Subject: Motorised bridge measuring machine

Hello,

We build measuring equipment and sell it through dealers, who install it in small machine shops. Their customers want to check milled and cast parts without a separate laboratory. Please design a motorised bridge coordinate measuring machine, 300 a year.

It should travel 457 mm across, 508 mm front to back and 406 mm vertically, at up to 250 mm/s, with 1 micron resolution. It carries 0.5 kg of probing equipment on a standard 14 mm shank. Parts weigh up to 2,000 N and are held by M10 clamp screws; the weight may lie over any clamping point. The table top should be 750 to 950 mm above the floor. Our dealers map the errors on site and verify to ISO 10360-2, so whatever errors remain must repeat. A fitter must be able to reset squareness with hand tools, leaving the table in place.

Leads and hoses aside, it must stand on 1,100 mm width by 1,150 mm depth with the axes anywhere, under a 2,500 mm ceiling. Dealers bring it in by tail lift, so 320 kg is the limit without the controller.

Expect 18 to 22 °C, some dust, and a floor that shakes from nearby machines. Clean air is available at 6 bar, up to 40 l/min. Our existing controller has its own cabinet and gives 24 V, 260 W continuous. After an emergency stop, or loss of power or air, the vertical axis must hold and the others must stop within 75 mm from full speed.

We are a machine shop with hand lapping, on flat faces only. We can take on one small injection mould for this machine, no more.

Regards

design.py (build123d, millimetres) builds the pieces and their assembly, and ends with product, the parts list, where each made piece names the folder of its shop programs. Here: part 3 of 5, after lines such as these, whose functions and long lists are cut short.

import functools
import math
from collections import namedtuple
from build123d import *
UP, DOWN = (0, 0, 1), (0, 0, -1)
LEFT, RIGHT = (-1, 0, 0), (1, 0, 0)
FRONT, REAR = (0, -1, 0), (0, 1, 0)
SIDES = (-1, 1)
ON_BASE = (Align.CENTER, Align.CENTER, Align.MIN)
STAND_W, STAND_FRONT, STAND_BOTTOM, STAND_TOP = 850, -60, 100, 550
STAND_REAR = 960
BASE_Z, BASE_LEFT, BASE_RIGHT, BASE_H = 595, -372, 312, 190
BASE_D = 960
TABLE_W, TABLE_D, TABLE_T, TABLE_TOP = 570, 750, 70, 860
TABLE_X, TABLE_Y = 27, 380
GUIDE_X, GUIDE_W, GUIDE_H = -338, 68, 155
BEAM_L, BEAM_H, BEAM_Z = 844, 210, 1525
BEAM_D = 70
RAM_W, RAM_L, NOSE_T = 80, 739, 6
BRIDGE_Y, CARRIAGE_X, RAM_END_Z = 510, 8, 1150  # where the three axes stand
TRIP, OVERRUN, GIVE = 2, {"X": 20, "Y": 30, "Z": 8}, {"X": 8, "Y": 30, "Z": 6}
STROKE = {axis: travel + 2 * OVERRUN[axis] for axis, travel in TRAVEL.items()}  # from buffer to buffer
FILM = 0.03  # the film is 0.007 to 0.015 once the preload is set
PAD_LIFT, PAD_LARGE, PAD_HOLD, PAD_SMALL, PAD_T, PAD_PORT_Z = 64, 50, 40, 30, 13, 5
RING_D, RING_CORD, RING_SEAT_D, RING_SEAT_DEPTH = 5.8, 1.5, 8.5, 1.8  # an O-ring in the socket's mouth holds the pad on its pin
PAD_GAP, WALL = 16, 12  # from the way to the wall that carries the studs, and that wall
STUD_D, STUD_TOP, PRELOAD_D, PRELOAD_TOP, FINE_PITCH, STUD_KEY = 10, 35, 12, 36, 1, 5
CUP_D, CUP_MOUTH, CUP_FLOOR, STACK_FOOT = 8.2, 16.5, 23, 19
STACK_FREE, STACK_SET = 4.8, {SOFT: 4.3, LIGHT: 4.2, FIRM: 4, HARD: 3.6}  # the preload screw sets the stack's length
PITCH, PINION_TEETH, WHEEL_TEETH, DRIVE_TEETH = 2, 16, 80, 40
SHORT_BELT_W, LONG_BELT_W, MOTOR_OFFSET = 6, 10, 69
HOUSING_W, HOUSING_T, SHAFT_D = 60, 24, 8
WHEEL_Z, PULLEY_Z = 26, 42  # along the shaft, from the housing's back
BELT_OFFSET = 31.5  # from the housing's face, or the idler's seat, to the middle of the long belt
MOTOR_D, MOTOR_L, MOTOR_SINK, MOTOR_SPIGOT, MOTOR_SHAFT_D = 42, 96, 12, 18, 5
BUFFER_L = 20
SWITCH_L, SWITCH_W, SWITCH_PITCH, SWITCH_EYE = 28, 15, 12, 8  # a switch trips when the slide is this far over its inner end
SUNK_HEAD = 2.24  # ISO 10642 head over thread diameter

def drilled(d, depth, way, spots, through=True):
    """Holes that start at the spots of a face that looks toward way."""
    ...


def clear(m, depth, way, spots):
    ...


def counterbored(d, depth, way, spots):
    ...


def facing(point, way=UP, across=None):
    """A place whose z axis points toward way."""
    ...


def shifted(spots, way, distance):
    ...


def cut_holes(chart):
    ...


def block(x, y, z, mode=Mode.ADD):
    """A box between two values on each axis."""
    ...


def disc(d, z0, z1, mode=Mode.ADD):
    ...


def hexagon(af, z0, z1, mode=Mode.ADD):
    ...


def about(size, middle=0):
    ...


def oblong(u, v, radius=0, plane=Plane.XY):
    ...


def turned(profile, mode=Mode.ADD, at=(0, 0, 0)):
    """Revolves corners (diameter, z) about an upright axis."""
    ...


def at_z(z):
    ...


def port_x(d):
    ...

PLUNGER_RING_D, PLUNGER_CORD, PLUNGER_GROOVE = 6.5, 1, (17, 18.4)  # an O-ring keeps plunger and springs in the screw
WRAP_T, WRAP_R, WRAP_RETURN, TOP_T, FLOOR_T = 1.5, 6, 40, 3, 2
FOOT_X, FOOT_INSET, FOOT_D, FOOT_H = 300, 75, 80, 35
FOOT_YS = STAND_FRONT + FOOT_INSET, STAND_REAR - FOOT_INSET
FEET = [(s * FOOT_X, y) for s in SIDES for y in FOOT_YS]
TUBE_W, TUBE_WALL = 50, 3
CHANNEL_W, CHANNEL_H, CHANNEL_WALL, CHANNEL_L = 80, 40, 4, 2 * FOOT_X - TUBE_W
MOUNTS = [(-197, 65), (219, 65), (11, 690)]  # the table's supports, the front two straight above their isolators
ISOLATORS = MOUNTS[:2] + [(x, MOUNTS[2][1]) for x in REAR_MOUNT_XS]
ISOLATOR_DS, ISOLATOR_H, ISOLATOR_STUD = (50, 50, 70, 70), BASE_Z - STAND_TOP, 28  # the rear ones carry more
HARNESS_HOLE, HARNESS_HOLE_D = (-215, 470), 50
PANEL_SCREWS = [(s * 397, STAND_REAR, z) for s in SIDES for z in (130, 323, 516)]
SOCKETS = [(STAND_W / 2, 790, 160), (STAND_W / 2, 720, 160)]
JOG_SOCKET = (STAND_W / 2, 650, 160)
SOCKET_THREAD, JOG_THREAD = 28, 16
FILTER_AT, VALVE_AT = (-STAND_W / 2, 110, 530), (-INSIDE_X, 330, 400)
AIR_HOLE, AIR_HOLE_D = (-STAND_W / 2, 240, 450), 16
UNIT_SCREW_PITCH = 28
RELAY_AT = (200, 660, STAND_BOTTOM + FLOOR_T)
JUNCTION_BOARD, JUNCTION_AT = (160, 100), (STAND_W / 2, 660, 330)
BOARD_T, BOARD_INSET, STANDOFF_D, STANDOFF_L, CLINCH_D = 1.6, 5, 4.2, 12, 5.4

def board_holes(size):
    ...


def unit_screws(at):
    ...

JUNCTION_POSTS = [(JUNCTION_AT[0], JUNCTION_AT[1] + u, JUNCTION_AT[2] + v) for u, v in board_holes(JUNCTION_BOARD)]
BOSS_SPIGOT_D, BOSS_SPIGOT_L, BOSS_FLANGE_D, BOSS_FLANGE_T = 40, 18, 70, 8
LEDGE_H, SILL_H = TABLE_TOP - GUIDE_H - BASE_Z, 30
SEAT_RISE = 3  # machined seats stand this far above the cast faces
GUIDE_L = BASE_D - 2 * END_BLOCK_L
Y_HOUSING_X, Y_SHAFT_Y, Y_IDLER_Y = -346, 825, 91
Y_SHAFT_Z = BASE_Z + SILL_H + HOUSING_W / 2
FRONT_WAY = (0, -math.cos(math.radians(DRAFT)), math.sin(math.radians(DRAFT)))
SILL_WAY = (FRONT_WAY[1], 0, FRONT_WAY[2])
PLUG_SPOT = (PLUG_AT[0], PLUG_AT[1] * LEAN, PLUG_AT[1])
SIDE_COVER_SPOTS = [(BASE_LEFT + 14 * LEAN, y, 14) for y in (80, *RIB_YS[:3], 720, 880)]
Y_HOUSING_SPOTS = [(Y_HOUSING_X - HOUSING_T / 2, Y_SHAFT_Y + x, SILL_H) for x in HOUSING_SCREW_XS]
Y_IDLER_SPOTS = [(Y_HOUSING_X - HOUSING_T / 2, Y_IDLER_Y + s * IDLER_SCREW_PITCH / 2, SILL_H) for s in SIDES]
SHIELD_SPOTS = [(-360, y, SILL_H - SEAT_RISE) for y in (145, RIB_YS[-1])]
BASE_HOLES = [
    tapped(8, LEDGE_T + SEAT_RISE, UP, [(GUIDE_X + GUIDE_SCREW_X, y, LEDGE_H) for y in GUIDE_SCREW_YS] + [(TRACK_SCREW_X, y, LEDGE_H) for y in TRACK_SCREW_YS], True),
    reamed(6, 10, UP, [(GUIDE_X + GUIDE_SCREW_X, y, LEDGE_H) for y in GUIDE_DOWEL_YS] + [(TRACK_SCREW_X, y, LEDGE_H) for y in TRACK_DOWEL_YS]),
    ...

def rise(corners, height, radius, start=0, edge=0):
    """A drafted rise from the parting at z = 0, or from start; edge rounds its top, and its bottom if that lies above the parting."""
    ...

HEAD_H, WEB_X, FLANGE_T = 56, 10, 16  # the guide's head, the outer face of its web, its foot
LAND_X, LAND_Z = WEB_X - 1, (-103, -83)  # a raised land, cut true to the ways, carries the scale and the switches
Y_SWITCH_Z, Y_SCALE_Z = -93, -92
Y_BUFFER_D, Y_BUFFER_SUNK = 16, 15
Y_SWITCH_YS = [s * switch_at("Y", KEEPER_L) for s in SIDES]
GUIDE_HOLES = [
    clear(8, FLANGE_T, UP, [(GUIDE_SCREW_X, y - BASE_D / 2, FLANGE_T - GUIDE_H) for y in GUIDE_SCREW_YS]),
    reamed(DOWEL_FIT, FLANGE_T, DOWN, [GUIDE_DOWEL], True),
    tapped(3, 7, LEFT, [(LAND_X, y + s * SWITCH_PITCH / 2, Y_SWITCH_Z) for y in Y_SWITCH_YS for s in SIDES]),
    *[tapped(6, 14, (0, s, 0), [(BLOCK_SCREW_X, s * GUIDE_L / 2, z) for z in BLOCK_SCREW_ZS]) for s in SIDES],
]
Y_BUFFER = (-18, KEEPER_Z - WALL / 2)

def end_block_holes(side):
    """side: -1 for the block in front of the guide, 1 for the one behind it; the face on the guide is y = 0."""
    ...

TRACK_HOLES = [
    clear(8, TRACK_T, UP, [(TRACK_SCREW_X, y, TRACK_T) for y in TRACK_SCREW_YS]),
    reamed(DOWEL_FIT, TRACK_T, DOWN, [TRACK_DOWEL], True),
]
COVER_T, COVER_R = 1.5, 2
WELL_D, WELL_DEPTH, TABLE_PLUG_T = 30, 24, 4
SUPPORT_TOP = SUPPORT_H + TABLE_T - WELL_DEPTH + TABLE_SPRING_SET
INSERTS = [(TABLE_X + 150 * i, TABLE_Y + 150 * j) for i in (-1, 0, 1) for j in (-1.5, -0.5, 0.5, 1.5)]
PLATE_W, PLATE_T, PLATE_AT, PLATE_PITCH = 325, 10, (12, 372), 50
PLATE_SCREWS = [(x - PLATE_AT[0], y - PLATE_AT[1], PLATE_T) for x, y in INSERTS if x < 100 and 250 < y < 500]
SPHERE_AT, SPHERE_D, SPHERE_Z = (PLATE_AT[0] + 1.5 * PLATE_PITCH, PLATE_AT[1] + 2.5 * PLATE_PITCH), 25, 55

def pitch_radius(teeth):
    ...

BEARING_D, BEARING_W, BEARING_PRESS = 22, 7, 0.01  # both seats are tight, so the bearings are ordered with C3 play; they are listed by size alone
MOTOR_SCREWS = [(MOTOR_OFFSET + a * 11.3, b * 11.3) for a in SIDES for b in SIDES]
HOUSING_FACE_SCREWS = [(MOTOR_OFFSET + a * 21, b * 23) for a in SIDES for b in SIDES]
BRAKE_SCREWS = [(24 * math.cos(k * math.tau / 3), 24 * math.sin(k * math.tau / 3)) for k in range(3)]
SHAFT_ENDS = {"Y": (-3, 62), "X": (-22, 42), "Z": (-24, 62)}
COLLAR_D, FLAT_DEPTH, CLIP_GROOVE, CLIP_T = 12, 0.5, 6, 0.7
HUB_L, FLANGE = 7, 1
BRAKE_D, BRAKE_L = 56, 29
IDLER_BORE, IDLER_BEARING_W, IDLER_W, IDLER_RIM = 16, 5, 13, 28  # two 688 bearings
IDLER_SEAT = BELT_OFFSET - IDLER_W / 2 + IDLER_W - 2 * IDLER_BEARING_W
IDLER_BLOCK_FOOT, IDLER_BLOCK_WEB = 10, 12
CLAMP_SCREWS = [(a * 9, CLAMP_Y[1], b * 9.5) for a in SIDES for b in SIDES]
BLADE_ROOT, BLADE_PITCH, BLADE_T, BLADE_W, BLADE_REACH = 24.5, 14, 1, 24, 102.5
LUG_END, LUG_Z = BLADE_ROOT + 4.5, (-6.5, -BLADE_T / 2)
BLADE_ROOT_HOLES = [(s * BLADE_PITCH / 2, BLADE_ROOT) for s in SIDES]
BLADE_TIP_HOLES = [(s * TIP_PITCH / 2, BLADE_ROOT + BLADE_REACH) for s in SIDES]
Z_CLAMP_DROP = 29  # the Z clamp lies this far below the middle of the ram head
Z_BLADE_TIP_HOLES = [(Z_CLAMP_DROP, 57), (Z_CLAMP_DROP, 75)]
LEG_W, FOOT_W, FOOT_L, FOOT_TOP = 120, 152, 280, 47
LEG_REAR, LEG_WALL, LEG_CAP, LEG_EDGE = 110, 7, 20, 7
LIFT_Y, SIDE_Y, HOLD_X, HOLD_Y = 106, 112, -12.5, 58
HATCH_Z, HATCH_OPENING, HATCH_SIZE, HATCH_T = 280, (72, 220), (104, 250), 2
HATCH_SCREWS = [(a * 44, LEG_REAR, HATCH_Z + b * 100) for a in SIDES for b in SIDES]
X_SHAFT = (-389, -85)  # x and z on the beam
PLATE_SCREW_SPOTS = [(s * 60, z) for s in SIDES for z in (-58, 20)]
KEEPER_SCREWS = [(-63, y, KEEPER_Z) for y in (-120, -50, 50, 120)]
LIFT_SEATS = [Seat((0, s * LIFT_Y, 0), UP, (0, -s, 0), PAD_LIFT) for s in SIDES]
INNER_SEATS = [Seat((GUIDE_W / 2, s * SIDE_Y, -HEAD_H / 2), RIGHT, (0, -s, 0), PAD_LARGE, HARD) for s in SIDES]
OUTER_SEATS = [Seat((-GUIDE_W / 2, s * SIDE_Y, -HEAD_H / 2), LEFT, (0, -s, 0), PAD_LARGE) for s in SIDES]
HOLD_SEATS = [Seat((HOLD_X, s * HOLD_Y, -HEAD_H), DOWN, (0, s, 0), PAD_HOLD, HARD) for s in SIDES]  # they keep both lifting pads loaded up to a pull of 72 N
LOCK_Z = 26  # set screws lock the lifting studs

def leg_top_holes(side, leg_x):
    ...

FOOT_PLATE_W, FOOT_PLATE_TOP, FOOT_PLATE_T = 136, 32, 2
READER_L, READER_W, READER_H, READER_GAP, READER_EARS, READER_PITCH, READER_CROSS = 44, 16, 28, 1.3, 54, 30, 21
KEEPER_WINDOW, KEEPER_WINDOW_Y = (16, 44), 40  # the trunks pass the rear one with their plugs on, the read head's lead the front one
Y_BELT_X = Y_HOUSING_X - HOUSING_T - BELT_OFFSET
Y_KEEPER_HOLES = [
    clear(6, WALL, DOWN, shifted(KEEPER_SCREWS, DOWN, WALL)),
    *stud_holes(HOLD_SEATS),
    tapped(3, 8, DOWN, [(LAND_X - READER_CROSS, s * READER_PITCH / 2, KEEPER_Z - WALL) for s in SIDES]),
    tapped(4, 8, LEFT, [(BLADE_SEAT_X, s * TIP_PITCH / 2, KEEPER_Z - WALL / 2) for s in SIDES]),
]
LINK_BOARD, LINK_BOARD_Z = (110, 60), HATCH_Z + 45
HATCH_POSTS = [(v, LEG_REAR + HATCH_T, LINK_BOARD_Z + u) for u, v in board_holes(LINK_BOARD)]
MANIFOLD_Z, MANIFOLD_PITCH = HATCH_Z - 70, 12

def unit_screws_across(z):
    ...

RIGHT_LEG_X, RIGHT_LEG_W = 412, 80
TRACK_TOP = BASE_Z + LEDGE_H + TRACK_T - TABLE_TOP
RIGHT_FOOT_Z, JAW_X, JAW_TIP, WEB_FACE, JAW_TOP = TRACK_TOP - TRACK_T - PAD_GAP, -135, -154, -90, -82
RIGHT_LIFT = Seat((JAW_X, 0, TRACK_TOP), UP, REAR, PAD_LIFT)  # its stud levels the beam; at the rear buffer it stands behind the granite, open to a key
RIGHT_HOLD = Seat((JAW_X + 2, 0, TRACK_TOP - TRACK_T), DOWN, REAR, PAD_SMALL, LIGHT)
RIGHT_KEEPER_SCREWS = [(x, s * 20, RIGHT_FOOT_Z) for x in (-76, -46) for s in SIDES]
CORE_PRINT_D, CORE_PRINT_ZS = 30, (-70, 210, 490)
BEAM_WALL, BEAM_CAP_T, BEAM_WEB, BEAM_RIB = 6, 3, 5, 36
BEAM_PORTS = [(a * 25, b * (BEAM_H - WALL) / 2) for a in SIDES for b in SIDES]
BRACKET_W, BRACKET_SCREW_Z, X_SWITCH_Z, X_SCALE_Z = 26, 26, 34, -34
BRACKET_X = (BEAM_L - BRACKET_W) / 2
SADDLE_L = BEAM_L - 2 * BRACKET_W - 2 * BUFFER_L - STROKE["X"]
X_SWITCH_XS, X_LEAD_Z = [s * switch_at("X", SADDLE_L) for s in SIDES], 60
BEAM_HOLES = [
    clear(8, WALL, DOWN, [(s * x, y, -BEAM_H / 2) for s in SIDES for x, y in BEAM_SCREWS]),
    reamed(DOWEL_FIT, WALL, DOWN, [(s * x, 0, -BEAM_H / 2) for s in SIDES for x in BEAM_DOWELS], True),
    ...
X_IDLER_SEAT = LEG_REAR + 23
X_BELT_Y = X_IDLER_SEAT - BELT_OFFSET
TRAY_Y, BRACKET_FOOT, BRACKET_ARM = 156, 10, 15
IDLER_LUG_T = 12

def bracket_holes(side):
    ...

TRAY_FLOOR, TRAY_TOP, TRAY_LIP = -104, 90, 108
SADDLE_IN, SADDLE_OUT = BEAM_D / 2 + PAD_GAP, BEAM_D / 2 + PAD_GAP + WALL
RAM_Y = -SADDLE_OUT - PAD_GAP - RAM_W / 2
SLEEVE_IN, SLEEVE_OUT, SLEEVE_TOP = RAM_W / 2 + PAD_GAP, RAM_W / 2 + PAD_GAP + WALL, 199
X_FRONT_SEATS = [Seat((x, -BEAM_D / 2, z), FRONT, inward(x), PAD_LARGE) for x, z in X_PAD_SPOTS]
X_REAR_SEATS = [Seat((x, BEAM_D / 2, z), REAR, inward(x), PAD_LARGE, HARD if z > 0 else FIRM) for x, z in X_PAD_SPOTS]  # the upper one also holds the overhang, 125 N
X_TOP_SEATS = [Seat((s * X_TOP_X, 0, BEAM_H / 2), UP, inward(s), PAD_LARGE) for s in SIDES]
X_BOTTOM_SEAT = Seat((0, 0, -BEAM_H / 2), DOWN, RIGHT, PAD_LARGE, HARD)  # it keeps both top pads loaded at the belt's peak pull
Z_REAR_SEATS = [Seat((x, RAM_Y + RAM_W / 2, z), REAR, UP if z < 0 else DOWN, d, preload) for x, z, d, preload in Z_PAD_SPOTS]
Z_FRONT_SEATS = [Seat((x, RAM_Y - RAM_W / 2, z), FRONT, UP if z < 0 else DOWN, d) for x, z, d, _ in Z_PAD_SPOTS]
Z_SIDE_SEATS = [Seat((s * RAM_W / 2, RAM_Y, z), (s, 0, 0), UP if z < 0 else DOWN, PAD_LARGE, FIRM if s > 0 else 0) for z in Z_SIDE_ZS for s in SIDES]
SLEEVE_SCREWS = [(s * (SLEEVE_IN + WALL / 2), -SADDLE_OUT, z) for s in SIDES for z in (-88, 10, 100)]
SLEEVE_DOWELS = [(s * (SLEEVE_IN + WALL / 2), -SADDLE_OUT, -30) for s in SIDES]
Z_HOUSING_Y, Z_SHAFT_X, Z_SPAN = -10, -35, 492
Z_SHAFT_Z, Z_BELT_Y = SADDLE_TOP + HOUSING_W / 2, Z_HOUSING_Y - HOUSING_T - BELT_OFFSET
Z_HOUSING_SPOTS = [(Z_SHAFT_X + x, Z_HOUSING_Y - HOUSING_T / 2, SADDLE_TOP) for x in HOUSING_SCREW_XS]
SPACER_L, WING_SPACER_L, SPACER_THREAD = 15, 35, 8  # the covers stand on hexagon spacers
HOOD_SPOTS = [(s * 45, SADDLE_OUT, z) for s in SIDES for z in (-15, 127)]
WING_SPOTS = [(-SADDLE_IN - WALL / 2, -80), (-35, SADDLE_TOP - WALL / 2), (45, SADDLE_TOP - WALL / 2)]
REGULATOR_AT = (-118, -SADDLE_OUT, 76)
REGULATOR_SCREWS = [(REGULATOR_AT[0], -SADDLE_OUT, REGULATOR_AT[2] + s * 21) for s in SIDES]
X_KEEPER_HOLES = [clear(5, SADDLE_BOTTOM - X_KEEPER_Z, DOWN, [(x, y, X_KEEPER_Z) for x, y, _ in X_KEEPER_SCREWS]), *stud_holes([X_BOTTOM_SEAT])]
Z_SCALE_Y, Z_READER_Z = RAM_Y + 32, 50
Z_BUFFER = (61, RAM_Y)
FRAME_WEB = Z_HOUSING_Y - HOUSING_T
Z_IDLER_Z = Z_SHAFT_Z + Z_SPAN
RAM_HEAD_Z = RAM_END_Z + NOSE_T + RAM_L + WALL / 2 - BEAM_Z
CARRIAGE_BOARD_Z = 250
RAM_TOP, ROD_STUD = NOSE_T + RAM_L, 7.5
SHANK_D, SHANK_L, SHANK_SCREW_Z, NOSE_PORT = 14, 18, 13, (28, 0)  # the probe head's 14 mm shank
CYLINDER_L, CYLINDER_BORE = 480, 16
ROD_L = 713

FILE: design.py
def make_balance_rod():
    """Ball piston, rod and a ball joint whose M5 stud points to -z."""
    with BuildPart() as rod:
        disc(5, -ROD_STUD, ROD_L)
        hexagon(12, 0, 14)
        with Locations((0, 0, ROD_L)):
            Sphere(CYLINDER_BORE / 2)
    return rod.part


HEAD_D, HEAD_L, PROBE_L, STYLUS_L, TIP_D = 40, 46, 81, 20, 4  # at Z_LOWEST the ball just reaches the bare granite


def make_probe_head():
    with BuildPart() as head:
        turned([(0, SHANK_L), (SHANK_D - 1, SHANK_L), (SHANK_D - 0.02, SHANK_L - 0.5), (SHANK_D - 0.02, 0), (26, 0), (26, -5), (HEAD_D, -8), (HEAD_D, 8 - HEAD_L, 4), (26, -HEAD_L), (8, -HEAD_L), (8, 8 - HEAD_L), (0, 8 - HEAD_L)])
        with Locations(facing((0, 0, -22), RIGHT)):  # the socket for the probe's lead
            disc(16, 10, 36)
    return head.part


def make_probe():
    """Touch-trigger probe on its extension: M8 above, M3 for the stylus below."""
    with BuildPart() as probe:
        turned([(0, 6), (8, 6), (8, 0), (20, 0), (20, -41), (19, -41.5), (20, -42), (20, 6 - PROBE_L), (12, -PROBE_L), (3, -PROBE_L), (3, 5 - PROBE_L), (0, 5 - PROBE_L)])
    return probe.part


def make_stylus():
    with BuildPart() as stylus:
        turned([(0, 4), (3, 4), (3, 0), (4.5, 0), (4.5, -4), (2.5, -7), (2.5, TIP_D - STYLUS_L), (0, TIP_D - STYLUS_L)])
    return stylus.part


def make_ruby():
    with BuildPart() as ruby:
        with Locations((0, 0, TIP_D / 2 - STYLUS_L)):
            Sphere(TIP_D / 2)
    return ruby.part


def make_reference_sphere():
    with BuildPart() as sphere:
        turned([(0, -9), (8, -9), (8, 0), (30, 0), (30, 8), (12, 16), (8, SPHERE_Z - 8), (0, SPHERE_Z - 8)])
        with Locations((0, 0, SPHERE_Z)):
            Sphere(SPHERE_D / 2)
    return sphere.part


WORK_AT, WORK_H = (-75, 572), 85


def make_workpiece():
    """A brass valve body that lies on the table to be measured."""
    with BuildPart() as work:
        turned([(24, 0), (70, 0), (70, 10), (52, 14), (52, 60), (40, 66), (40, WORK_H), (24, WORK_H)])
        with Locations(facing((0, 0, 20), LEFT)):
            disc(30, 20, 140)
            disc(40, 60, 78)
            disc(40, 122, 140)
        with Locations((-105, 0, 0)):
            disc(18, 20, 62)
            disc(32, 62, 76)
    return work.part


SCALE_W, SCALE_T = 8, 0.5
SCALE_L = {axis: stroke + 2 * GIVE[axis] + 20 for axis, stroke in STROKE.items()}


def make_scale(axis):
    with BuildPart() as tape:
        Box(SCALE_L[axis], SCALE_W, SCALE_T, align=ON_BASE)
    return tape.part


def make_read_head():
    """z = 0 is the face that carries the scale; it is held by its ears or through its side."""
    with BuildPart() as head:
        extrude(oblong(about(READER_L), about(READER_W), 2.5, at_z(READER_GAP)), READER_H - READER_GAP)
        extrude(oblong(about(READER_EARS + 10), about(READER_W), 2.5, at_z(READER_H)), 3)
        cut_holes([clear(3, 3, DOWN, [(s * READER_EARS / 2, 0, READER_H) for s in SIDES]), clear(3, READER_W, REAR, [(s * READER_PITCH / 2, READER_W / 2, READER_CROSS) for s in SIDES])])
    return head.part


SWITCH_SINK = 4


def make_limit_switch():
    with BuildPart() as switch:
        Box(SWITCH_L, SWITCH_W, SWITCH_W, align=ON_BASE)
        spots = [(s * SWITCH_PITCH / 2, 0, SWITCH_W) for s in SIDES]
        cut_holes([clear(3, SWITCH_W, UP, spots), counterbored(6.2, SWITCH_SINK, UP, spots)])
    return switch.part


SWITCH_FACE_D, SWITCH_FACE_T = SWITCH_L - 2 * SWITCH_EYE, 0.5


def make_side_switch():
    """Senses at its side: on Y the keeper passes over the switches, not in front of them."""
    with BuildPart() as switch:
        add(make_limit_switch())
        with Locations(facing((0, -SWITCH_W / 2, SWITCH_W / 2), FRONT)):
            Cylinder(SWITCH_FACE_D / 2, SWITCH_FACE_T, align=ON_BASE)
    return switch.part


def make_buffer():
    with BuildPart() as buffer:
        turned([(0, -9), (4, -9), (4, 0), (12, 0), (12, BUFFER_L, 2), (0, BUFFER_L)])
    return buffer.part


def make_bridge_buffer():
    """Long and soft, so that it can't tip the bridge off its pads."""
    with BuildPart() as buffer:
        turned([(0, -Y_BUFFER_SUNK), (Y_BUFFER_D, -Y_BUFFER_SUNK), (Y_BUFFER_D, GIVE["Y"], 2), (0, GIVE["Y"])])
    return buffer.part


def tapped_back(depth=8):
    cut_holes([drilled(4, depth, DOWN, [(s * UNIT_SCREW_PITCH / 2, 0, 0) for s in SIDES])])


GAUGE_PORT, GAUGE_THREAD, GAUGE_PITCH = (28, 8, 48), 9.7, 0.907  # G1/8


def make_filter_regulator():
    """Its back lies on z = 0, and y is up: shut-off valve, water trap, coalescing filter and regulator in one."""
    with BuildPart() as unit:
        extrude(oblong(about(56), about(44), 4), 62)
        with Locations(facing((0, 0, 36), REAR)):
            disc(34, 22, 56)
            disc(42, -105, -22)
            disc(10, -118, -105)
        with Locations(facing((0, 0, 36), RIGHT)):
            disc(16, -44, 0)
        with Locations(facing((0, -8, 14), RIGHT)):  # the 8 mm inlet
            disc(14, -44, 0)
        tapped_back()
        cut_holes([drilled(GAUGE_THREAD, 8, RIGHT, [GAUGE_PORT])])
    return unit.part


def make_pressure_gauge():
    with BuildPart() as gauge:
        turned([(0, -7), (GAUGE_THREAD, -7), (GAUGE_THREAD, 0), (14, 0), (14, 6), (46, 6), (46, 24, 2), (38, 24), (38, 22), (0, 22)])
    return gauge.part


def make_air_valve():
    """Solenoid valve with the pressure switch on its outlet."""
    with BuildPart() as valve:
        extrude(oblong(about(70), about(30), 3), 30)
        block((-30, -4), (15, 55), (3, 27))
        with Locations(facing((18, 0, 15), REAR)):
            disc(24, 15, 60)
        with Locations(facing((0, 0, 15), RIGHT)):
            disc(12, -45, 45)
        tapped_back()
    return valve.part


RELAY_SIZE = (99, 22.5, 114)


def make_safety_relay():
    """Its foot lies on z = 0; the terminals stand on the two shoulders."""
    length, width, height = RELAY_SIZE
    with BuildPart() as relay:
        Box(length, width, height - 25, align=ON_BASE)
        Box(length - 40, width, height, align=ON_BASE)
        tapped_back()
    return relay.part


MANIFOLD_SIZE, MANIFOLD_PORT = (64, 20, 16), 16


def make_manifold():
    """One gallery with five push-in ports on each long side; the spare ones are plugged."""
    with BuildPart() as manifold:
        Box(*MANIFOLD_SIZE, align=ON_BASE)
        with Locations(*[facing((k * MANIFOLD_PITCH, 0, MANIFOLD_SIZE[2] / 2), REAR) for k in range(-2, 3)]):
            disc(9, -MANIFOLD_PORT, MANIFOLD_PORT)
        cut_holes([clear(4, MANIFOLD_SIZE[2], DOWN, [(s * UNIT_SCREW_PITCH / 2, 0, 0) for s in SIDES])])
    return manifold.part


def make_balance_regulator():
    """Relieving precision regulator with a check valve; a driver reaches its spindle through the left wing."""
    with BuildPart() as regulator:
        extrude(oblong(about(54), about(30), 4), 4)
        extrude(oblong(about(30), about(30), 3), 26)
        disc(22, 26, 38)
        disc(14, 38, 44)
        block(about(14), about(1.6), (42, 44), Mode.SUBTRACT)
        cut_holes([clear(4, 4, DOWN, [(s * 21, 0, 0) for s in SIDES])])
    return regulator.part


def make_panel_socket(thread):
    with BuildPart() as socket:
        turned([(0, -20), (thread, -20), (thread, 0), (thread + 8, 0), (thread + 8, 3), (thread - 1, 3), (thread - 1, 14), (thread - 5, 14), (thread - 5, 4), (0, 4)])
        block(about(2), (thread / 2 - 4, thread / 2 - 2), (4, 14))  # the key
    return socket.part


def make_panel_nut(thread):
    with BuildPart() as nut:
        hexagon(thread + 6, 0, 4)
        disc(thread, 0, 4, Mode.SUBTRACT)
    return nut.part


def make_jog_plug():
    with BuildPart() as plug:
        turned([(JOG_THREAD - 0.96, 5), (20, 5), (20, 20), (15, 22), (12, 48), (0, 48), (0, 14), (JOG_THREAD - 0.96, 14)])
    return plug.part


def make_grommet(hole, wall):
    with BuildPart() as grommet:
        turned([(hole - 6, -wall - 2), (hole, -wall - 2), (hole + 2, -wall), (hole, -wall), (hole, 0), (hole + 4, 0), (hole + 4, 2), (hole - 6, 2)])
    return grommet.part


CLIP_SIZE, CLIP_FOOT = (30, 14, 13), 2


def make_cable_clip():
    with BuildPart() as clip:
        Box(*CLIP_SIZE, align=ON_BASE)
        block(about(CLIP_SIZE[0] - 4), about(CLIP_SIZE[1]), (CLIP_FOOT, CLIP_SIZE[2] - 2), Mode.SUBTRACT)
    return clip.part


def make_hole_plug(hole):
    with BuildPart() as plug:
        turned([(hole - 3, -6), (hole - 0.6, -6), (hole + 0.4, -5), (hole + 0.4, 0), (hole + 3, 0), (hole + 2, 1), (0, 1), (0, -0.5), (hole - 3, -0.5)])
    return plug.part


JOG_AT, JOG_TURN = (250, 530), 14
JOG_SIZE, JOG_STOP, JOG_STICK = (96, 230, 50), (0, -72), (-12, 55)

def make_jog_box():
    with BuildPart() as box:
        loft([oblong(about(JOG_SIZE[0] - inset), about(JOG_SIZE[1] - inset), 28 - inset / 2, at_z(z)) for z, inset in ((0, 20), (22, 0), (JOG_SIZE[2] - 6, 0), (JOG_SIZE[2], 10))], ruled=True)
        with Locations(facing((0, -JOG_SIZE[1] / 2, 26), FRONT)):
            disc(14, -5, 16)
        with Locations((18, -10, JOG_SIZE[2])):  # the speed override
            disc(18, 0, 14)
        with Locations((-18, -10, JOG_SIZE[2])):  # the start button
            disc(14, 0, 3)
        turned([(0, 0), (50, 0), (42, 10), (32, 12), (30, 22), (20, 24), (12, 44), (12, 56), (28, 62), (28, 90, 6), (0, 90)], at=(*JOG_STICK, JOG_SIZE[2]))
    return box.part


def make_jog_collar():
    with BuildPart() as collar:
        turned([(0, 0), (60, 0), (60, 3), (32, 5), (32, 18), (0, 18)], at=(*JOG_STOP, JOG_SIZE[2]))
    return collar.part


def make_jog_button():
    with BuildPart() as button:
        turned([(0, 0), (26, 0), (26, 10), (42, 12), (42, 28, 8), (0, 30)], at=(*JOG_STOP, JOG_SIZE[2] + 18))
    return button.part


# Where the keyed plugs stand on the two boards.
PLUG_H = 12
JUNCTION_PLUGS = {"power in": (-48, -36), "signals in": (5, -36), "jog box": (52, -36), "trunk power": (-52, 36), "Y motor": (-20, 36), "trunk signals": (18, 36), "Y limits": (52, 36), "valve": (66, 10), "pressure": (66, -10), "safety relay": (28, 0)}
LINK_PLUGS = {"power in": (-30, -20), "signals in": (10, -20), "motor": (-30, 0), "brake": (-6, 0), "head 1": (14, 0), "head 2": (34, 0), "power out": (-30, 20), "signals out": (10, 20), "limits": (36, 20), "probe": (36, -20)}


def make_board(size):
    with BuildPart() as board:
        with BuildSketch():
            Rectangle(*size)
            with Locations(*board_holes(size)):
                Circle(1.6, mode=Mode.SUBTRACT)
        extrude(amount=BOARD_T)
    return board.part


# ================================================================ standard parts
KEY = {3: 2.5, 4: 3, 5: 4, 6: 5, 8: 6, 10: 8}
CAP_HEAD = {3: 5.5, 4: 7, 5: 8.5, 6: 10, 8: 13}


def make_cap_screw(m, length):
    with BuildPart() as screw:
        turned([(0, -length), (0.8 * m, -length), (m, 0.12 * m - length), (m, 0), (CAP_HEAD[m], 0), (CAP_HEAD[m], 0.9 * m), (0.9 * CAP_HEAD[m], m), (0, m)])
        hexagon(KEY[m], 0.45 * m, m, Mode.SUBTRACT)
    return screw.part


def make_button_screw(m, length):
    with BuildPart() as screw:
        turned([(0, -length), (0.8 * m, -length), (m, 0.12 * m - length), (m, 0), (1.9 * m, 0), (1.9 * m, 0.1 * m), (1.5 * m, 0.36 * m), (0.8 * m, 0.55 * m), (0, 0.55 * m)])
        hexagon(0.62 * m, 0.2 * m, m, Mode.SUBTRACT)
    return screw.part


def make_sunk_screw(m, length):
    with BuildPart() as screw:
        turned([(0, -length), (0.8 * m, -length), (m, 0.1 * m - length), (m, (1 - SUNK_HEAD) * m / 2), (SUNK_HEAD * m, 0), (0, 0)])
        hexagon(0.62 * m, -0.44 * m, 0, Mode.SUBTRACT)
    return screw.part


def make_set_screw(m, length):
    with BuildPart() as screw:
        turned([(0, -length), (0.78 * m, -length), (m, 0.12 * m - length), (m, 0), (0, 0)])
        hexagon(m / 2, -m / 2, 0, Mode.SUBTRACT)
    return screw.part


def make_nut(m, af, height):
    with BuildPart() as nut:
        hexagon(af, 0, height)
        turned([(m, 0), (af, 0), (1.16 * af, 0.05 * af), (1.16 * af, height - 0.05 * af), (af, height), (m, height)], Mode.INTERSECT)
    return nut.part


def make_ring(bore, outside, height):
    with BuildPart() as ring:
        disc(outside, 0, height)
        disc(bore, 0, height, Mode.SUBTRACT)
    return ring.part


def make_dowel():
    with BuildPart() as dowel:
        disc(6, 0, 20)
        chamfer(dowel.edges().filter_by(GeomType.CIRCLE), 0.6)
    return dowel.part


def make_e_clip():
    with BuildPart() as clip:
        disc(12, 0, CLIP_T)
        disc(CLIP_GROOVE, 0, CLIP_T, Mode.SUBTRACT)
        block((0, 6), about(5.3), (0, CLIP_T), Mode.SUBTRACT)
    return clip.part


def make_clinch_nut():
    with BuildPart() as nut:
        turned([(4, -0.9), (CLINCH_D, -0.9), (CLINCH_D, 0), (7.9, 0), (7.9, 2), (4, 2)])
    return nut.part


def make_cover_spacer(length):
    with BuildPart() as spacer:
        hexagon(7, 0, length)
        disc(4, -SPACER_THREAD, 0)
        disc(4, length - SPACER_THREAD, length, Mode.SUBTRACT)
    return spacer.part


def make_o_ring(bore, cord):
    with BuildPart() as ring:
        Torus((bore + cord) / 2, cord / 2)
    return ring.part


# ================================================================ assembly
HOME = Location()
BASE = Pos(0, 0, BASE_Z)
GUIDE = Pos(GUIDE_X, BASE_D / 2, TABLE_TOP)
LEFT_LEG = Pos(GUIDE_X, BRIDGE_Y, TABLE_TOP)
RIGHT_LEG = Pos(RIGHT_LEG_X, BRIDGE_Y, TABLE_TOP)
BEAM = Pos(TABLE_X, BRIDGE_Y, BEAM_Z)
CARRIAGE = Pos(CARRIAGE_X, BRIDGE_Y, BEAM_Z)
RAM = Pos(CARRIAGE_X, BRIDGE_Y + RAM_Y, RAM_END_Z)
JOG = Pos(*JOG_AT, TABLE_TOP) * Rot(0, 0, JOG_TURN)
JUNCTION = facing((JUNCTION_AT[0] - STANDOFF_L, *JUNCTION_AT[1:]), LEFT, FRONT)
LEG_BOARD = LEFT_LEG * facing((0, LEG_REAR + HATCH_T - STANDOFF_L, LINK_BOARD_Z), FRONT, UP)
CARRIAGE_BOARD = CARRIAGE * facing((0, FRAME_WEB + STANDOFF_L, CARRIAGE_BOARD_Z), REAR, LEFT)
MANIFOLD = LEFT_LEG * facing((0, LEG_REAR, MANIFOLD_Z), FRONT, RIGHT)
X_SPAN, Y_SPAN = BRACKET_X - X_SHAFT[0], Y_SHAFT_Y - Y_IDLER_Y
Y_CLIP, X_CLIP = (-360, 430, SILL_H - SEAT_RISE), (30, 139, TRAY_FLOOR + COVER_T / 2)  # the fixed ends of the loops
LEG_CLIP, SADDLE_CLIP = (LEG_WALL - LEG_W / 2, KEEPER_WINDOW_Y, 112), (-5, SADDLE_OUT, 118)  # their moving ends
GUIDE_CLIPS = [(WEB_X, s * 200, CLIP_SIZE[0] / 2 + 1 - GUIDE_H) for s in SIDES]  # hold the Y switches' leads at the foot of the guide, clear of the loop
STAND_CLIPS = [(FOOT_X, y, STAND_TOP - TOP_T - TUBE_W) for y in (670, 595)]

# Each axis: the body that carries its drive, the body that it moves, and where housing, idler, belt and clamp lie.
Drive = namedtuple("Drive", "on moves way housing idler belt clamp")
DRIVES = {
    "Y": Drive("frame", "bridge", REAR, facing((Y_HOUSING_X, Y_SHAFT_Y, Y_SHAFT_Z), LEFT, REAR), facing((Y_HOUSING_X - HOUSING_T, Y_IDLER_Y, Y_SHAFT_Z), LEFT, FRONT),
               facing((Y_BELT_X, Y_SHAFT_Y, Y_SHAFT_Z), LEFT, FRONT), facing((Y_BELT_X, BRIDGE_Y, Y_SHAFT_Z), LEFT, FRONT)),
    "X": Drive("bridge", "carriage", RIGHT, BEAM * facing((X_SHAFT[0], LEG_REAR, X_SHAFT[1]), REAR, DOWN), BEAM * facing((BRACKET_X, X_IDLER_SEAT, X_SHAFT[1]), FRONT, RIGHT),
               BEAM * facing((X_SHAFT[0], X_BELT_Y, X_SHAFT[1]), REAR, RIGHT), CARRIAGE * facing((0, X_BELT_Y, X_SHAFT[1]), REAR, LEFT)),
    "Z": Drive("carriage", "ram", UP, CARRIAGE * facing((Z_SHAFT_X, Z_HOUSING_Y, Z_SHAFT_Z), FRONT, RIGHT), CARRIAGE * facing((Z_SHAFT_X, FRAME_WEB, Z_IDLER_Z), FRONT, RIGHT),
               CARRIAGE * facing((Z_SHAFT_X, Z_BELT_Y, Z_SHAFT_Z), FRONT, UP), CARRIAGE * facing((Z_SHAFT_X, Z_BELT_Y, RAM_HEAD_Z - Z_CLAMP_DROP), REAR, UP)),
}
PLACES, BODIES, JOINS, ORDER, NAMED = {}, {"frame": []}, [], [], {}


def point_in(frame, point):
    return (frame * Pos(*point)).position


def way_in(frame, way):
    return point_in(frame, way) - frame.position


def plain(vector):
    return [round(v, 4) + 0 for v in vector]


def copies(piece, shape):
    return [place * shape for place in PLACES[piece]]


def join(how, names, *others):
    JOINS.extend([name, other, how] for name in names for other in others)


class Bench:
    """Collects the steps of one sub-assembly; places and ways are given in its frame."""

    def __init__(self, body, frame=HOME, steps=None):
        self.body, self.frame, self.steps = body, frame, [] if steps is None else steps

    def on(self, body, frame):
        return Bench(body, frame, self.steps)

    def copy(self, piece, place=HOME, body=None):
        PLACES.setdefault(piece, []).append(self.frame * place)
        name = f"{piece}-{len(PLACES[piece])}"
        BODIES.setdefault(body or self.body, []).append(name)
        return name

    def step(self, names, way=None, travel=150, path=None):
        step = {"put": names}
        if path:
            step["path"] = [plain(way_in(self.frame, move)) for move in path]
        elif way:
            step.update({"from": plain(way_in(self.frame, way)), "travel": travel})
        self.steps.append(step)
        return names

    def put(self, piece, places=(HOME,), way=None, travel=150, body=None, path=None):
        return self.step([self.copy(piece, place, body) for place in places], way, travel, path)

    def put_on(self, piece, way, spots, travel=40, across=None, body=None):
        return self.put(piece, [facing(spot, way, across) for spot in spots], way, travel, body)

    def screw(self, kind, m, length, way, spots, rise=0, travel=None, body=None):
        """Screws whose heads bear rise above the spots."""
        return self.put_on(f"{kind} screw M{m}x{length}", way, shifted(spots, way, rise), travel or length + 5, body=body)

    def wind(self, piece, place):
        self.steps.append({"put": [name := self.copy(piece, place)], "in_place": "wound"})
        return name

    def mount(self, name, group, way=None, travel=150, path=None):
        ORDER.append({"group": name, "steps": group.steps})
        self.step([f"@{name}"], way, travel, path)


def flat(spots, z=0):
    return [(*spot, z) for spot in spots]


def seat_frame(bench, seat):
    return bench.frame * facing(shifted([seat.at], seat.way, FILM)[0], seat.way, seat.port)


def fit_stud(bench, seat):
    place = bench.on(bench.body, seat_frame(bench, seat))
    if seat in (*LIFT_SEATS, RIGHT_LIFT):
        place.put("Datum stud" if seat == LIFT_SEATS[1] else "Ball stud", way=DOWN, travel=30)
        return
    if seat.preload:
        unit = Bench(bench.body, place.frame)
        plunger = unit.put("Plunger")[0]
        unit.put("Plunger ring", [Pos(0, 0, sum(PLUNGER_GROOVE) / 2)], UP, 10)
        unit.put(f"Spring stack {seat.preload}", way=UP, travel=10)
        unit.put("Preload screw", [Pos(0, 0, STACK_FOOT + STACK_SET[seat.preload] - CUP_FLOOR)], UP, 10)
        place.mount(f"sprung stud with {plunger}", unit, UP, 30)
    else:
        place.put("Ball stud", way=UP, travel=25)
    place.put_on("Lock nut M12" if seat.preload else "Lock nut M10", UP, [(0, 0, PAD_GAP + WALL - FILM)], 20)


def fit_pad(bench, seat):
    unit = Bench(bench.body, seat_frame(bench, seat))
    pad = unit.put(f"Air pad {seat.d}")[0]
    join("press", unit.put("Orifice", way=DOWN, travel=5), pad)
    unit.put("Banjo", [facing((port_x(seat.d), 0, PAD_PORT_Z), RIGHT, UP)], RIGHT, 10)
    join("press", unit.put("Pad ring", [Pos(0, 0, PAD_T - RING_SEAT_DEPTH + RING_CORD / 2)], UP, 5), pad)
    bench.on(bench.body, unit.frame).mount(f"bearing with {pad}", unit, DOWN, 10)


def fit_bearings(bench, seats):  # the plain studs are backed off until the way is in; all are put in as set
    for fit in (fit_stud, fit_pad):
        for seat in seats:
            fit(bench, seat)


def ball_bearing(bench, size, z, way, inner_body, outer_body):
    return bench.step([bench.copy(f"Bearing {size} inner ring", Pos(0, 0, z), inner_body), bench.copy(f"Bearing {size} outer ring", Pos(0, 0, z), outer_body)], way, 50)


def pinion_turn():
    """Brings the pinion's grooves into step with the short belt's teeth."""
    ra, rb = pitch_radius(WHEEL_TEETH), pitch_radius(PINION_TEETH)
    lean = math.asin((ra - rb) / MOTOR_OFFSET)
    return -math.degrees(lean + (-ra * lean - MOTOR_OFFSET * math.cos(lean)) % PITCH / rb)


def fit_pulley(bench, piece, place, body, bore, m, length, way=DOWN):
    pulley = bench.on(body, bench.frame * place)
    name = pulley.put(piece, way=way, travel=40)[0]
    pulley.screw("Set", m, length, RIGHT, [(bore / 2 - FLAT_DEPTH, 0, HUB_L / 2)], length)
    return name


def drive_unit(axis):
    drive, shaft_body, motor_body = DRIVES[axis], f"{axis} shaft", f"{axis} motor"
    unit = Bench(drive.on, drive.housing)
    housing = unit.put("Drive housing")[0]
    spindle = Bench(drive.on, drive.housing)
    shaft = spindle.put(f"{axis} drive shaft", body=shaft_body)[0]
    front = ball_bearing(spindle, 608, 2 * BEARING_W, DOWN, shaft_body, drive.on)
    unit.mount(f"{axis} shaft with its front bearing", spindle, DOWN, 70)  # pressed by the outer ring
    unit.put("Bearing spacer", [Pos(0, 0, BEARING_W)], DOWN, 50)
    rear = ball_bearing(unit, 608, 0, DOWN, shaft_body, drive.on)  # pressed by both rings at once, with the shaft's collar backed
    join("press", [front[0], rear[0]], shaft)
    join("press", [front[1], rear[1]], housing)
    unit.put("E-clip", [Pos(0, 0, -CLIP_T - 0.05)], LEFT, 15, shaft_body)
    wheel = fit_pulley(unit, "Reduction pulley", facing((0, 0, PULLEY_Z), DOWN, RIGHT), shaft_body, SHAFT_D, 4, 6)
    pulley = fit_pulley(unit, "Drive pulley", Pos(0, 0, SHAFT_ENDS["X"][0] if axis == "X" else PULLEY_Z), shaft_body, SHAFT_D, 4, 5, DOWN if axis == "X" else UP)
    rotor = Pos(MOTOR_OFFSET, 0, MOTOR_SINK) * Rot(0, 0, pinion_turn())
    motor = unit.step([unit.copy("Servo motor", Pos(MOTOR_OFFSET, 0, MOTOR_SINK)), unit.copy("Servo motor shaft", rotor, motor_body)], DOWN, 50)
    unit.screw("Button", 4, 16, UP, flat(MOTOR_SCREWS, HOUSING_T))
    pinion = fit_pulley(unit, "Motor pulley", rotor * facing((0, 0, PULLEY_Z - MOTOR_SINK), DOWN, RIGHT), motor_body, MOTOR_SHAFT_D, 3, 4)
    belt = unit.wind("Reduction belt", Pos(0, 0, WHEEL_Z + FLANGE + (SHORT_BELT_W + 1) / 2))
    if axis == "Z":
        back = facing((0, 0, 0), DOWN, RIGHT)
        unit.step([unit.copy("Brake", back), unit.copy("Brake rotor", back, shaft_body)], DOWN, 50)
        unit.screw("Cap", 3, 35, DOWN, flat(BRAKE_SCREWS), BRAKE_L)
    NAMED[axis] = {"motor": motor, "wheel": wheel, "pulley": pulley, "pinion": pinion, "short belt": belt}
    return unit


def fit_idler(bench, axis, wall, length):
    """The idler on its pin, screwed to a wall of that thickness."""
    drive, body = DRIVES[axis], f"{axis} idler"
    unit = Bench(drive.on, drive.idler)
    pin = unit.put("Idler pin")[0]
    NAMED[f"{axis} idler"] = unit.put("Idler", [Pos(0, 0, BELT_OFFSET - IDLER_W / 2)], UP, 30, body)[0]
    for k in range(2):
        inner, outer = ball_bearing(unit, 688, IDLER_SEAT + k * IDLER_BEARING_W, UP, drive.on, body)
        join("press", [inner], pin)
        join("press", [outer], NAMED[f"{axis} idler"])
    unit.put("E-clip", [Pos(0, 0, IDLER_SEAT + 2 * IDLER_BEARING_W + 0.05)], LEFT, 15)
    seat = bench.on(drive.on, drive.idler)
    seat.mount(f"{axis} idler", unit, UP, 20)
    seat.put_on("Washer M6", DOWN, [(0, 0, -wall)])
    seat.screw("Button", 6, length, DOWN, [(0, 0, -wall)], 1.6)


def fit_belt(bench, axis):
    drive = DRIVES[axis]
    NAMED[axis]["long belt"] = bench.on(drive.on, drive.belt).wind(f"{axis} belt", HOME)
    clamp = bench.on(drive.moves, drive.clamp)
    if axis != "Z":
        NAMED[f"{axis} clamp"] = clamp.put("Belt clamp", way=UP, travel=60)[0]
    clamp.put("Belt jaw", path=[(120, 0, 0), (0, 0, -250)] if axis == "Z" else [(0, 0, 60)])
    clamp.screw("Cap", 3, 10, REAR, CLAMP_SCREWS)


def fit_blade(bench, axis):
    clamp = bench.on(DRIVES[axis].moves, DRIVES[axis].clamp)
    if axis == "Z":
        NAMED["Z clamp"] = clamp.put("Belt clamp", way=UP, travel=60)[0]
    clamp.put("Ram blade" if axis == "Z" else "Link blade", [Pos(0, 0, LUG_Z[1])], UP, 60)
    clamp.screw("Button", 3, 6, UP, flat(BLADE_ROOT_HOLES, LUG_Z[1]), BLADE_T)
    clamp.screw("Button", 4, 8, UP, flat(Z_BLADE_TIP_HOLES if axis == "Z" else BLADE_TIP_HOLES, LUG_Z[1]), BLADE_T)


def fit_switch(bench, spot, way, along, piece="Limit switch"):
    switch = bench.on(bench.body, bench.frame * facing(spot, way, along))
    switch.put(piece, way=UP, travel=60)
    switch.screw("Cap", 3, 16, UP, [(s * SWITCH_PITCH / 2, 0, SWITCH_W - SWITCH_SINK) for s in SIDES])


def fit_read_head(bench, spot, way, along):
    head = bench.on(bench.body, bench.frame * facing(spot, way, along))
    head.put("Read head", way=UP, travel=60)
    head.screw("Button", 3, 8, UP, [(s * READER_EARS / 2, 0, READER_H + 3) for s in SIDES])


def fit_board(bench, piece, size, frame):
    board = bench.on(bench.body, frame)
    board.put(piece, way=UP, travel=40)
    board.screw("Button", 3, 6, UP, flat(board_holes(size), BOARD_T))


def fit_dowels(bench, piece, way, spots):
    join("press", bench.put_on("Dowel", way, shifted(spots, way, -10)), piece)


def build_stand(shop):
    floor = shop.put("Stand floor", [Pos(0, 0, STAND_BOTTOM)])[0]
    join("weld", shop.put("Foot boss", [Pos(*foot, STAND_BOTTOM) for foot in FEET], DOWN, 40), floor)
    posts = shop.put("Stand post", [Pos(*foot, STAND_BOTTOM + FLOOR_T) for foot in FEET], UP)
    join("weld", posts, floor)
    rails = shop.put("Stand rail", [facing((s * FOOT_X, FOOT_YS[0] - TUBE_W / 2, STAND_TOP - TOP_T - TUBE_W / 2), REAR, RIGHT) for s in SIDES], UP)
    join("weld", posts[:2], rails[0])
    join("weld", posts[2:], rails[1])
    for piece, (_, y) in (("Front channel", MOUNTS[0]), ("Rear channel", MOUNTS[2])):
        join("weld", shop.put(piece, [facing((0, y, STAND_TOP - TOP_T), DOWN, RIGHT)], UP), *rails)
    top = shop.put("Stand top", [Pos(0, 0, STAND_TOP - TOP_T)], UP)[0]
    join("weld", rails, top)
    wrap = shop.put("Stand wrap", way=DOWN, travel=600)[0]
    join("weld", [floor, top], wrap)
    join("press", shop.put_on("Clinch nut", FRONT, shifted(PANEL_SCREWS, FRONT, WRAP_T), 15), wrap)
    join("press", shop.put("Standoff", [facing(spot, LEFT) for spot in JUNCTION_POSTS], RIGHT, 30), wrap)
    shop.put("Foot nut", [Pos(*foot, STAND_BOTTOM - BOSS_FLANGE_T - 14.8) for foot in FEET], DOWN, 40)
    for foot in FEET:
        shop.step([shop.copy("Levelling foot", Pos(*foot, 0)), shop.copy("Levelling stud", Pos(*foot, 0))], DOWN, 140)
    unit = facing(FILTER_AT, LEFT, FRONT)
    shop.put("Filter regulator", [unit], LEFT)
    shop.on("frame", unit).put_on("Pressure gauge", RIGHT, [GAUGE_PORT])
    shop.screw("Button", 4, 8, RIGHT, unit_screws(FILTER_AT), WRAP_T)
    shop.put("Air valve", [facing(VALVE_AT, RIGHT, REAR)], RIGHT, 40)
    shop.screw("Button", 4, 8, LEFT, unit_screws(VALVE_AT), WRAP_T)
    shop.put("Safety relay", [facing(RELAY_AT, UP, REAR)], path=[(0, 0, 80), (0, 400, 0)])
    shop.screw("Button", 4, 8, DOWN, unit_screws(RELAY_AT), FLOOR_T)
    shop.put_on("Small grommet", LEFT, [AIR_HOLE])
    shop.put_on("Large grommet", UP, [(*HARNESS_HOLE, STAND_TOP)])
    for piece, spots in (("Controller socket", SOCKETS), ("Jog socket", [JOG_SOCKET])):
        shop.put_on(piece, RIGHT, spots, across=REAR)
        shop.put_on(f"{piece} nut", LEFT, shifted(spots, LEFT, WRAP_T))
    fit_board(shop, "Junction board", JUNCTION_BOARD, JUNCTION)
    join("glue", shop.put("Cable clip", [facing(spot, DOWN, REAR) for spot in STAND_CLIPS], path=[(0, 0, -40), (-100, 0, 0), (0, 400, 0)]), rails[1])


def fit_end_block(shop, side):
    frame = GUIDE * Pos(0, side * GUIDE_L / 2, 0)
    unit = Bench("frame", frame)
    holder = unit.put("Front end block" if side < 0 else "Rear end block")[0]
    NAMED["Y", side] = unit.put_on("Bridge buffer", (0, -side, 0), [(Y_BUFFER[0], 0, Y_BUFFER[1])])[0]
    join("glue", [NAMED["Y", side]], holder)
    end = shop.on("frame", frame)
    fit_switch(shop.on("frame", GUIDE), (LAND_X, Y_SWITCH_YS[side > 0], Y_SWITCH_Z), LEFT, REAR, "Side limit switch")
    end.mount("front end block" if side < 0 else "rear end block", unit, (0, side, 0))
    end.screw("Cap", 6, 30, (0, side, 0), end_block_holes(side)[1].spots)


def build_base(shop):
    unit = Bench("frame", BASE)
    base = unit.put("Base")[0]
    for mount, d in zip(ISOLATORS, ISOLATOR_DS):
        unit.put(f"Isolator {d}", [Pos(*mount, -ISOLATOR_H)], DOWN, 40)
    shop.mount("base", unit, UP)
    shop.put_on("Nut M10", DOWN, flat(ISOLATORS, STAND_TOP - TOP_T - CHANNEL_WALL))
    shop.put("Service panel", [Pos(0, STAND_REAR, 0)], REAR)
    shop.screw("Button", 4, 8, REAR, PANEL_SCREWS, WRAP_T)
    deck = shop.on("frame", BASE)
    join("snap", deck.put_on("Front plug", FRONT_WAY, [PLUG_SPOT]), base)
    deck.mount("Y drive", drive_unit("Y"), UP)
    deck.screw("Cap", 5, 70, UP, Y_HOUSING_SPOTS, HOUSING_W)
    unit = Bench("frame", DRIVES["Y"].idler)
    unit.put("Idler block")
    fit_idler(unit, "Y", IDLER_BLOCK_WEB, 25)
    deck.mount("Y idler block", unit, UP)
    deck.screw("Cap", 5, 20, UP, Y_IDLER_SPOTS, IDLER_BLOCK_FOOT)
    fit_belt(shop, "Y")
    join("glue", deck.put_on("Cable clip", UP, [Y_CLIP], across=RIGHT), base)
    deck.put("Belt shield", way=UP)
    deck.screw("Button", 4, 8, UP, SHIELD_SPOTS, COVER_T)
    fit_dowels(deck, base, UP, BASE_HOLES[1].spots)
    guide = shop.on("frame", GUIDE)
    rail = guide.put("Guide", way=UP)[0]
    guide.screw("Cap", 8, 30, UP, GUIDE_HOLES[0].spots)
    join("glue", guide.put_on("Y scale", LEFT, [(LAND_X, 0, Y_SCALE_Z)], 60, REAR), rail)
    join("glue", guide.put_on("Cable clip", LEFT, GUIDE_CLIPS, 30, UP), rail)
    deck.put("Track", [Pos(0, 0, LEDGE_H)], UP)
    deck.screw("Cap", 8, 40, UP, TRACK_HOLES[0].spots, LEDGE_H)
    fit_end_block(shop, -1)


def left_leg_unit():
    leg = Bench("bridge", LEFT_LEG)
    casting = leg.put("Left leg")[0]
    fit_dowels(leg, casting, UP, leg_top_holes(-1, GUIDE_X)[1].spots)
    join("glue", leg.put("Cable clip", [facing(LEG_CLIP, RIGHT, REAR)], path=[(46, 0, 0), (0, 0, 110), (0, 150, 0)]), casting)
    fit_bearings(leg, LIFT_SEATS + INNER_SEATS + OUTER_SEATS)
    keeper = Bench("bridge", LEFT_LEG)
    NAMED["Y stop"] = keeper.put("Left keeper")[0]
    fit_bearings(keeper, HOLD_SEATS)
    keeper.put("Read head", [facing((LAND_X, 0, Y_SCALE_Z), LEFT, REAR)], DOWN)
    keeper.screw("Button", 3, 20, DOWN, Y_KEEPER_HOLES[-2].spots, READER_W)
    leg.mount("left keeper", keeper, DOWN)
    leg.screw("Cap", 6, 25, DOWN, KEEPER_SCREWS, WALL)
    leg.screw("Set", 4, 20, FRONT, [(0, -LIFT_Y - STUD_D / 2, LOCK_Z)], 20)
    for side in SIDES:
        way = (0, side, 0)
        leg.put_on("Foot plate", way, [(0, side * FOOT_L / 2, 0)], across=(-side, 0, 0))
        leg.screw("Button", 4, 8, way, [(x, side * FOOT_L / 2, z) for x, z in PLATE_SCREW_SPOTS], FOOT_PLATE_T)
    hatch = Bench("bridge", LEFT_LEG)
    plate = hatch.put("Hatch")[0]
    join("press", hatch.put("Standoff", [facing(spot, FRONT) for spot in HATCH_POSTS], REAR, 30), plate)
    fit_board(hatch, "Link board", LINK_BOARD, LEG_BOARD)
    hatch.on("bridge", MANIFOLD).put("Manifold", way=UP)
    hatch.screw("Button", 4, 25, REAR, unit_screws_across(MANIFOLD_Z), HATCH_T)
    hatch.put_on("Nut M4", FRONT, shifted(unit_screws_across(MANIFOLD_Z), FRONT, MANIFOLD_SIZE[2]))
    leg.mount("hatch", hatch, REAR)
    leg.screw("Button", 4, 8, REAR, HATCH_SCREWS, HATCH_T)
    drive = leg.on("bridge", DRIVES["X"].housing)
    drive.mount("X drive", drive_unit("X"), UP)
    drive.screw("Button", 5, 30, UP, flat(HOUSING_FACE_SCREWS, HOUSING_T))
    return leg


def right_leg_unit():
    leg = Bench("bridge", RIGHT_LEG)
    casting = leg.put("Right leg")[0]
    fit_dowels(leg, casting, UP, leg_top_holes(1, RIGHT_LEG_X)[1].spots)
    join("press", leg.put_on("Leg plug", REAR, [(0, BEAM_D / 2, z) for z in CORE_PRINT_ZS]), casting)
    fit_bearings(leg, [RIGHT_LIFT])
    leg.screw("Set", 4, 12, LEFT, [(JAW_X - STUD_D / 2, 0, TRACK_TOP + LOCK_Z)], 12)
    keeper = Bench("bridge", RIGHT_LEG)
    keeper.put("Right keeper")
    fit_bearings(keeper, [RIGHT_HOLD])
    leg.mount("right keeper", keeper, DOWN)
    leg.screw("Cap", 6, 20, DOWN, RIGHT_KEEPER_SCREWS, WALL)
    return leg

def carriage_unit():
    saddle = Bench("carriage", CARRIAGE)
    NAMED["X stop"] = saddle.put("Saddle")[0]
    fit_bearings(saddle, Z_REAR_SEATS)
    sleeve = Bench("carriage", CARRIAGE)
    fit_dowels(sleeve, sleeve.put("Ram sleeve")[0], REAR, SLEEVE_DOWELS)
    fit_bearings(sleeve, Z_FRONT_SEATS + Z_SIDE_SEATS)
    NAMED["Z", -1] = sleeve.put_on("Buffer", UP, [(*Z_BUFFER, SLEEVE_TOP)])[0]
    saddle.mount("ram sleeve", sleeve, FRONT)
    saddle.screw("Cap", 6, 20, REAR, SLEEVE_SCREWS, WALL, 150)
    fit_bearings(saddle, X_FRONT_SEATS + X_TOP_SEATS + X_REAR_SEATS)
    keeper = Bench("carriage", CARRIAGE)
    keeper.put("Saddle keeper")
    fit_bearings(keeper, [X_BOTTOM_SEAT])
    saddle.mount("saddle keeper", keeper, DOWN)
    saddle.screw("Cap", 5, 40, DOWN, X_KEEPER_HOLES[0].spots)
    fit_read_head(saddle, (0, BEAM_D / 2, X_SCALE_Z), REAR, RIGHT)
    fit_read_head(saddle, (-RAM_W / 2, Z_SCALE_Y, Z_READER_Z), LEFT, UP)
    saddle.put_on("Balance regulator", FRONT, [REGULATOR_AT], across=UP)
    saddle.screw("Button", 4, 12, FRONT, REGULATOR_SCREWS, 4)
    saddle.put_on("Cover spacer", REAR, HOOD_SPOTS)
    join("glue", saddle.put_on("Cable clip", REAR, [SADDLE_CLIP], across=RIGHT), NAMED["X stop"])
    saddle.mount("Z drive", drive_unit("Z"), UP)
    saddle.screw("Cap", 5, 70, UP, Z_HOUSING_SPOTS, HOUSING_W)
    for side in SIDES:
        saddle.put_on("Wing spacer", (side, 0, 0), [(side * SADDLE_L / 2, *p) for p in WING_SPOTS])
    return saddle


def build_bridge(shop):
    beam = Bench("bridge", BEAM)
    bar = beam.put("Beam")[0]
    join("glue", beam.put_on("X scale", REAR, [(0, BEAM_D / 2, X_SCALE_Z)], across=RIGHT), bar)
    beam.mount("carriage", carriage_unit(), LEFT, 650)
    beam.mount("left leg", left_leg_unit(), DOWN)
    beam.mount("right leg", right_leg_unit(), DOWN)
    beam.screw("Cap", 8, 30, UP, BEAM_HOLES[0].spots, WALL, 240)
    join("press", beam.put_on("Beam plug", UP, BEAM_HOLES[3].spots), bar)
    for side in SIDES:
        way = (side, 0, 0)
        beam.put_on("Beam cap", way, [(side * BEAM_L / 2, 0, 0)], across=REAR)
        beam.screw("Button", 4, 10, way, [(side * BEAM_L / 2, *p) for p in BEAM_PORTS], BEAM_CAP_T)
        fit_switch(beam, (X_SWITCH_XS[side > 0], BEAM_D / 2, X_SWITCH_Z), REAR, RIGHT)
        end = beam.on("bridge", BEAM * Pos(side * BRACKET_X, 0, 0))
        end.put("Idler bracket" if side > 0 else "Beam bracket", way=REAR)
        end.screw("Cap", 5, 20, REAR, bracket_holes(side)[0].spots, BRACKET_FOOT, 140)
        NAMED["X", side] = end.put_on("Buffer", (-side, 0, 0), bracket_holes(side)[1].spots)[0]
    fit_idler(beam, "X", IDLER_LUG_T, 25)
    shop.mount("bridge", beam, REAR, 650)
    fit_end_block(shop, 1)
    fit_blade(shop, "Y")
    cover = shop.on("frame", BASE)
    cover.put("Side cover", way=LEFT)
    cover.screw("Button", 4, 8, SILL_WAY, SIDE_COVER_SPOTS, COVER_T)


def build_table(shop):
    shop.put_on("Table support", UP, flat(MOUNTS, BASE_Z + BASE_H))
    table = Bench("frame", Pos(0, 0, TABLE_TOP))
    granite = table.put("Granite")[0]
    join("glue", table.put_on("Table insert", UP, flat(INSERTS, -0.5)), granite)
    shop.mount("table", table, path=[(0, 0, 60), (0, -800, 0)])
    pin_ends = flat(MOUNTS, BASE_Z + BASE_H + SUPPORT_TOP)
    shop.put_on("Table spring", UP, flat(MOUNTS, TABLE_TOP - WELL_DEPTH))
    shop.put_on("Washer M8", UP, pin_ends)
    shop.screw("Cap", 8, 16, UP, pin_ends, 1.6, 40)
    join("press", shop.put_on("Table plug", UP, flat(MOUNTS, TABLE_TOP)), granite)
    plate = shop.on("frame", Pos(*PLATE_AT, TABLE_TOP))
    plate.put("Fixture plate", way=UP)
    plate.screw("Countersunk", 10, 25, UP, PLATE_SCREWS, -0.1)
    shop.put_on("Reference sphere", UP, [(*SPHERE_AT, TABLE_TOP + PLATE_T)])
    jog = shop.step([shop.copy(piece, JOG) for piece in ("Jog box", "Jog box collar", "Jog box stop button")], UP)
    join("rests", jog[:1], granite)
    shop.put_on("Jog plug", RIGHT, [JOG_SOCKET])
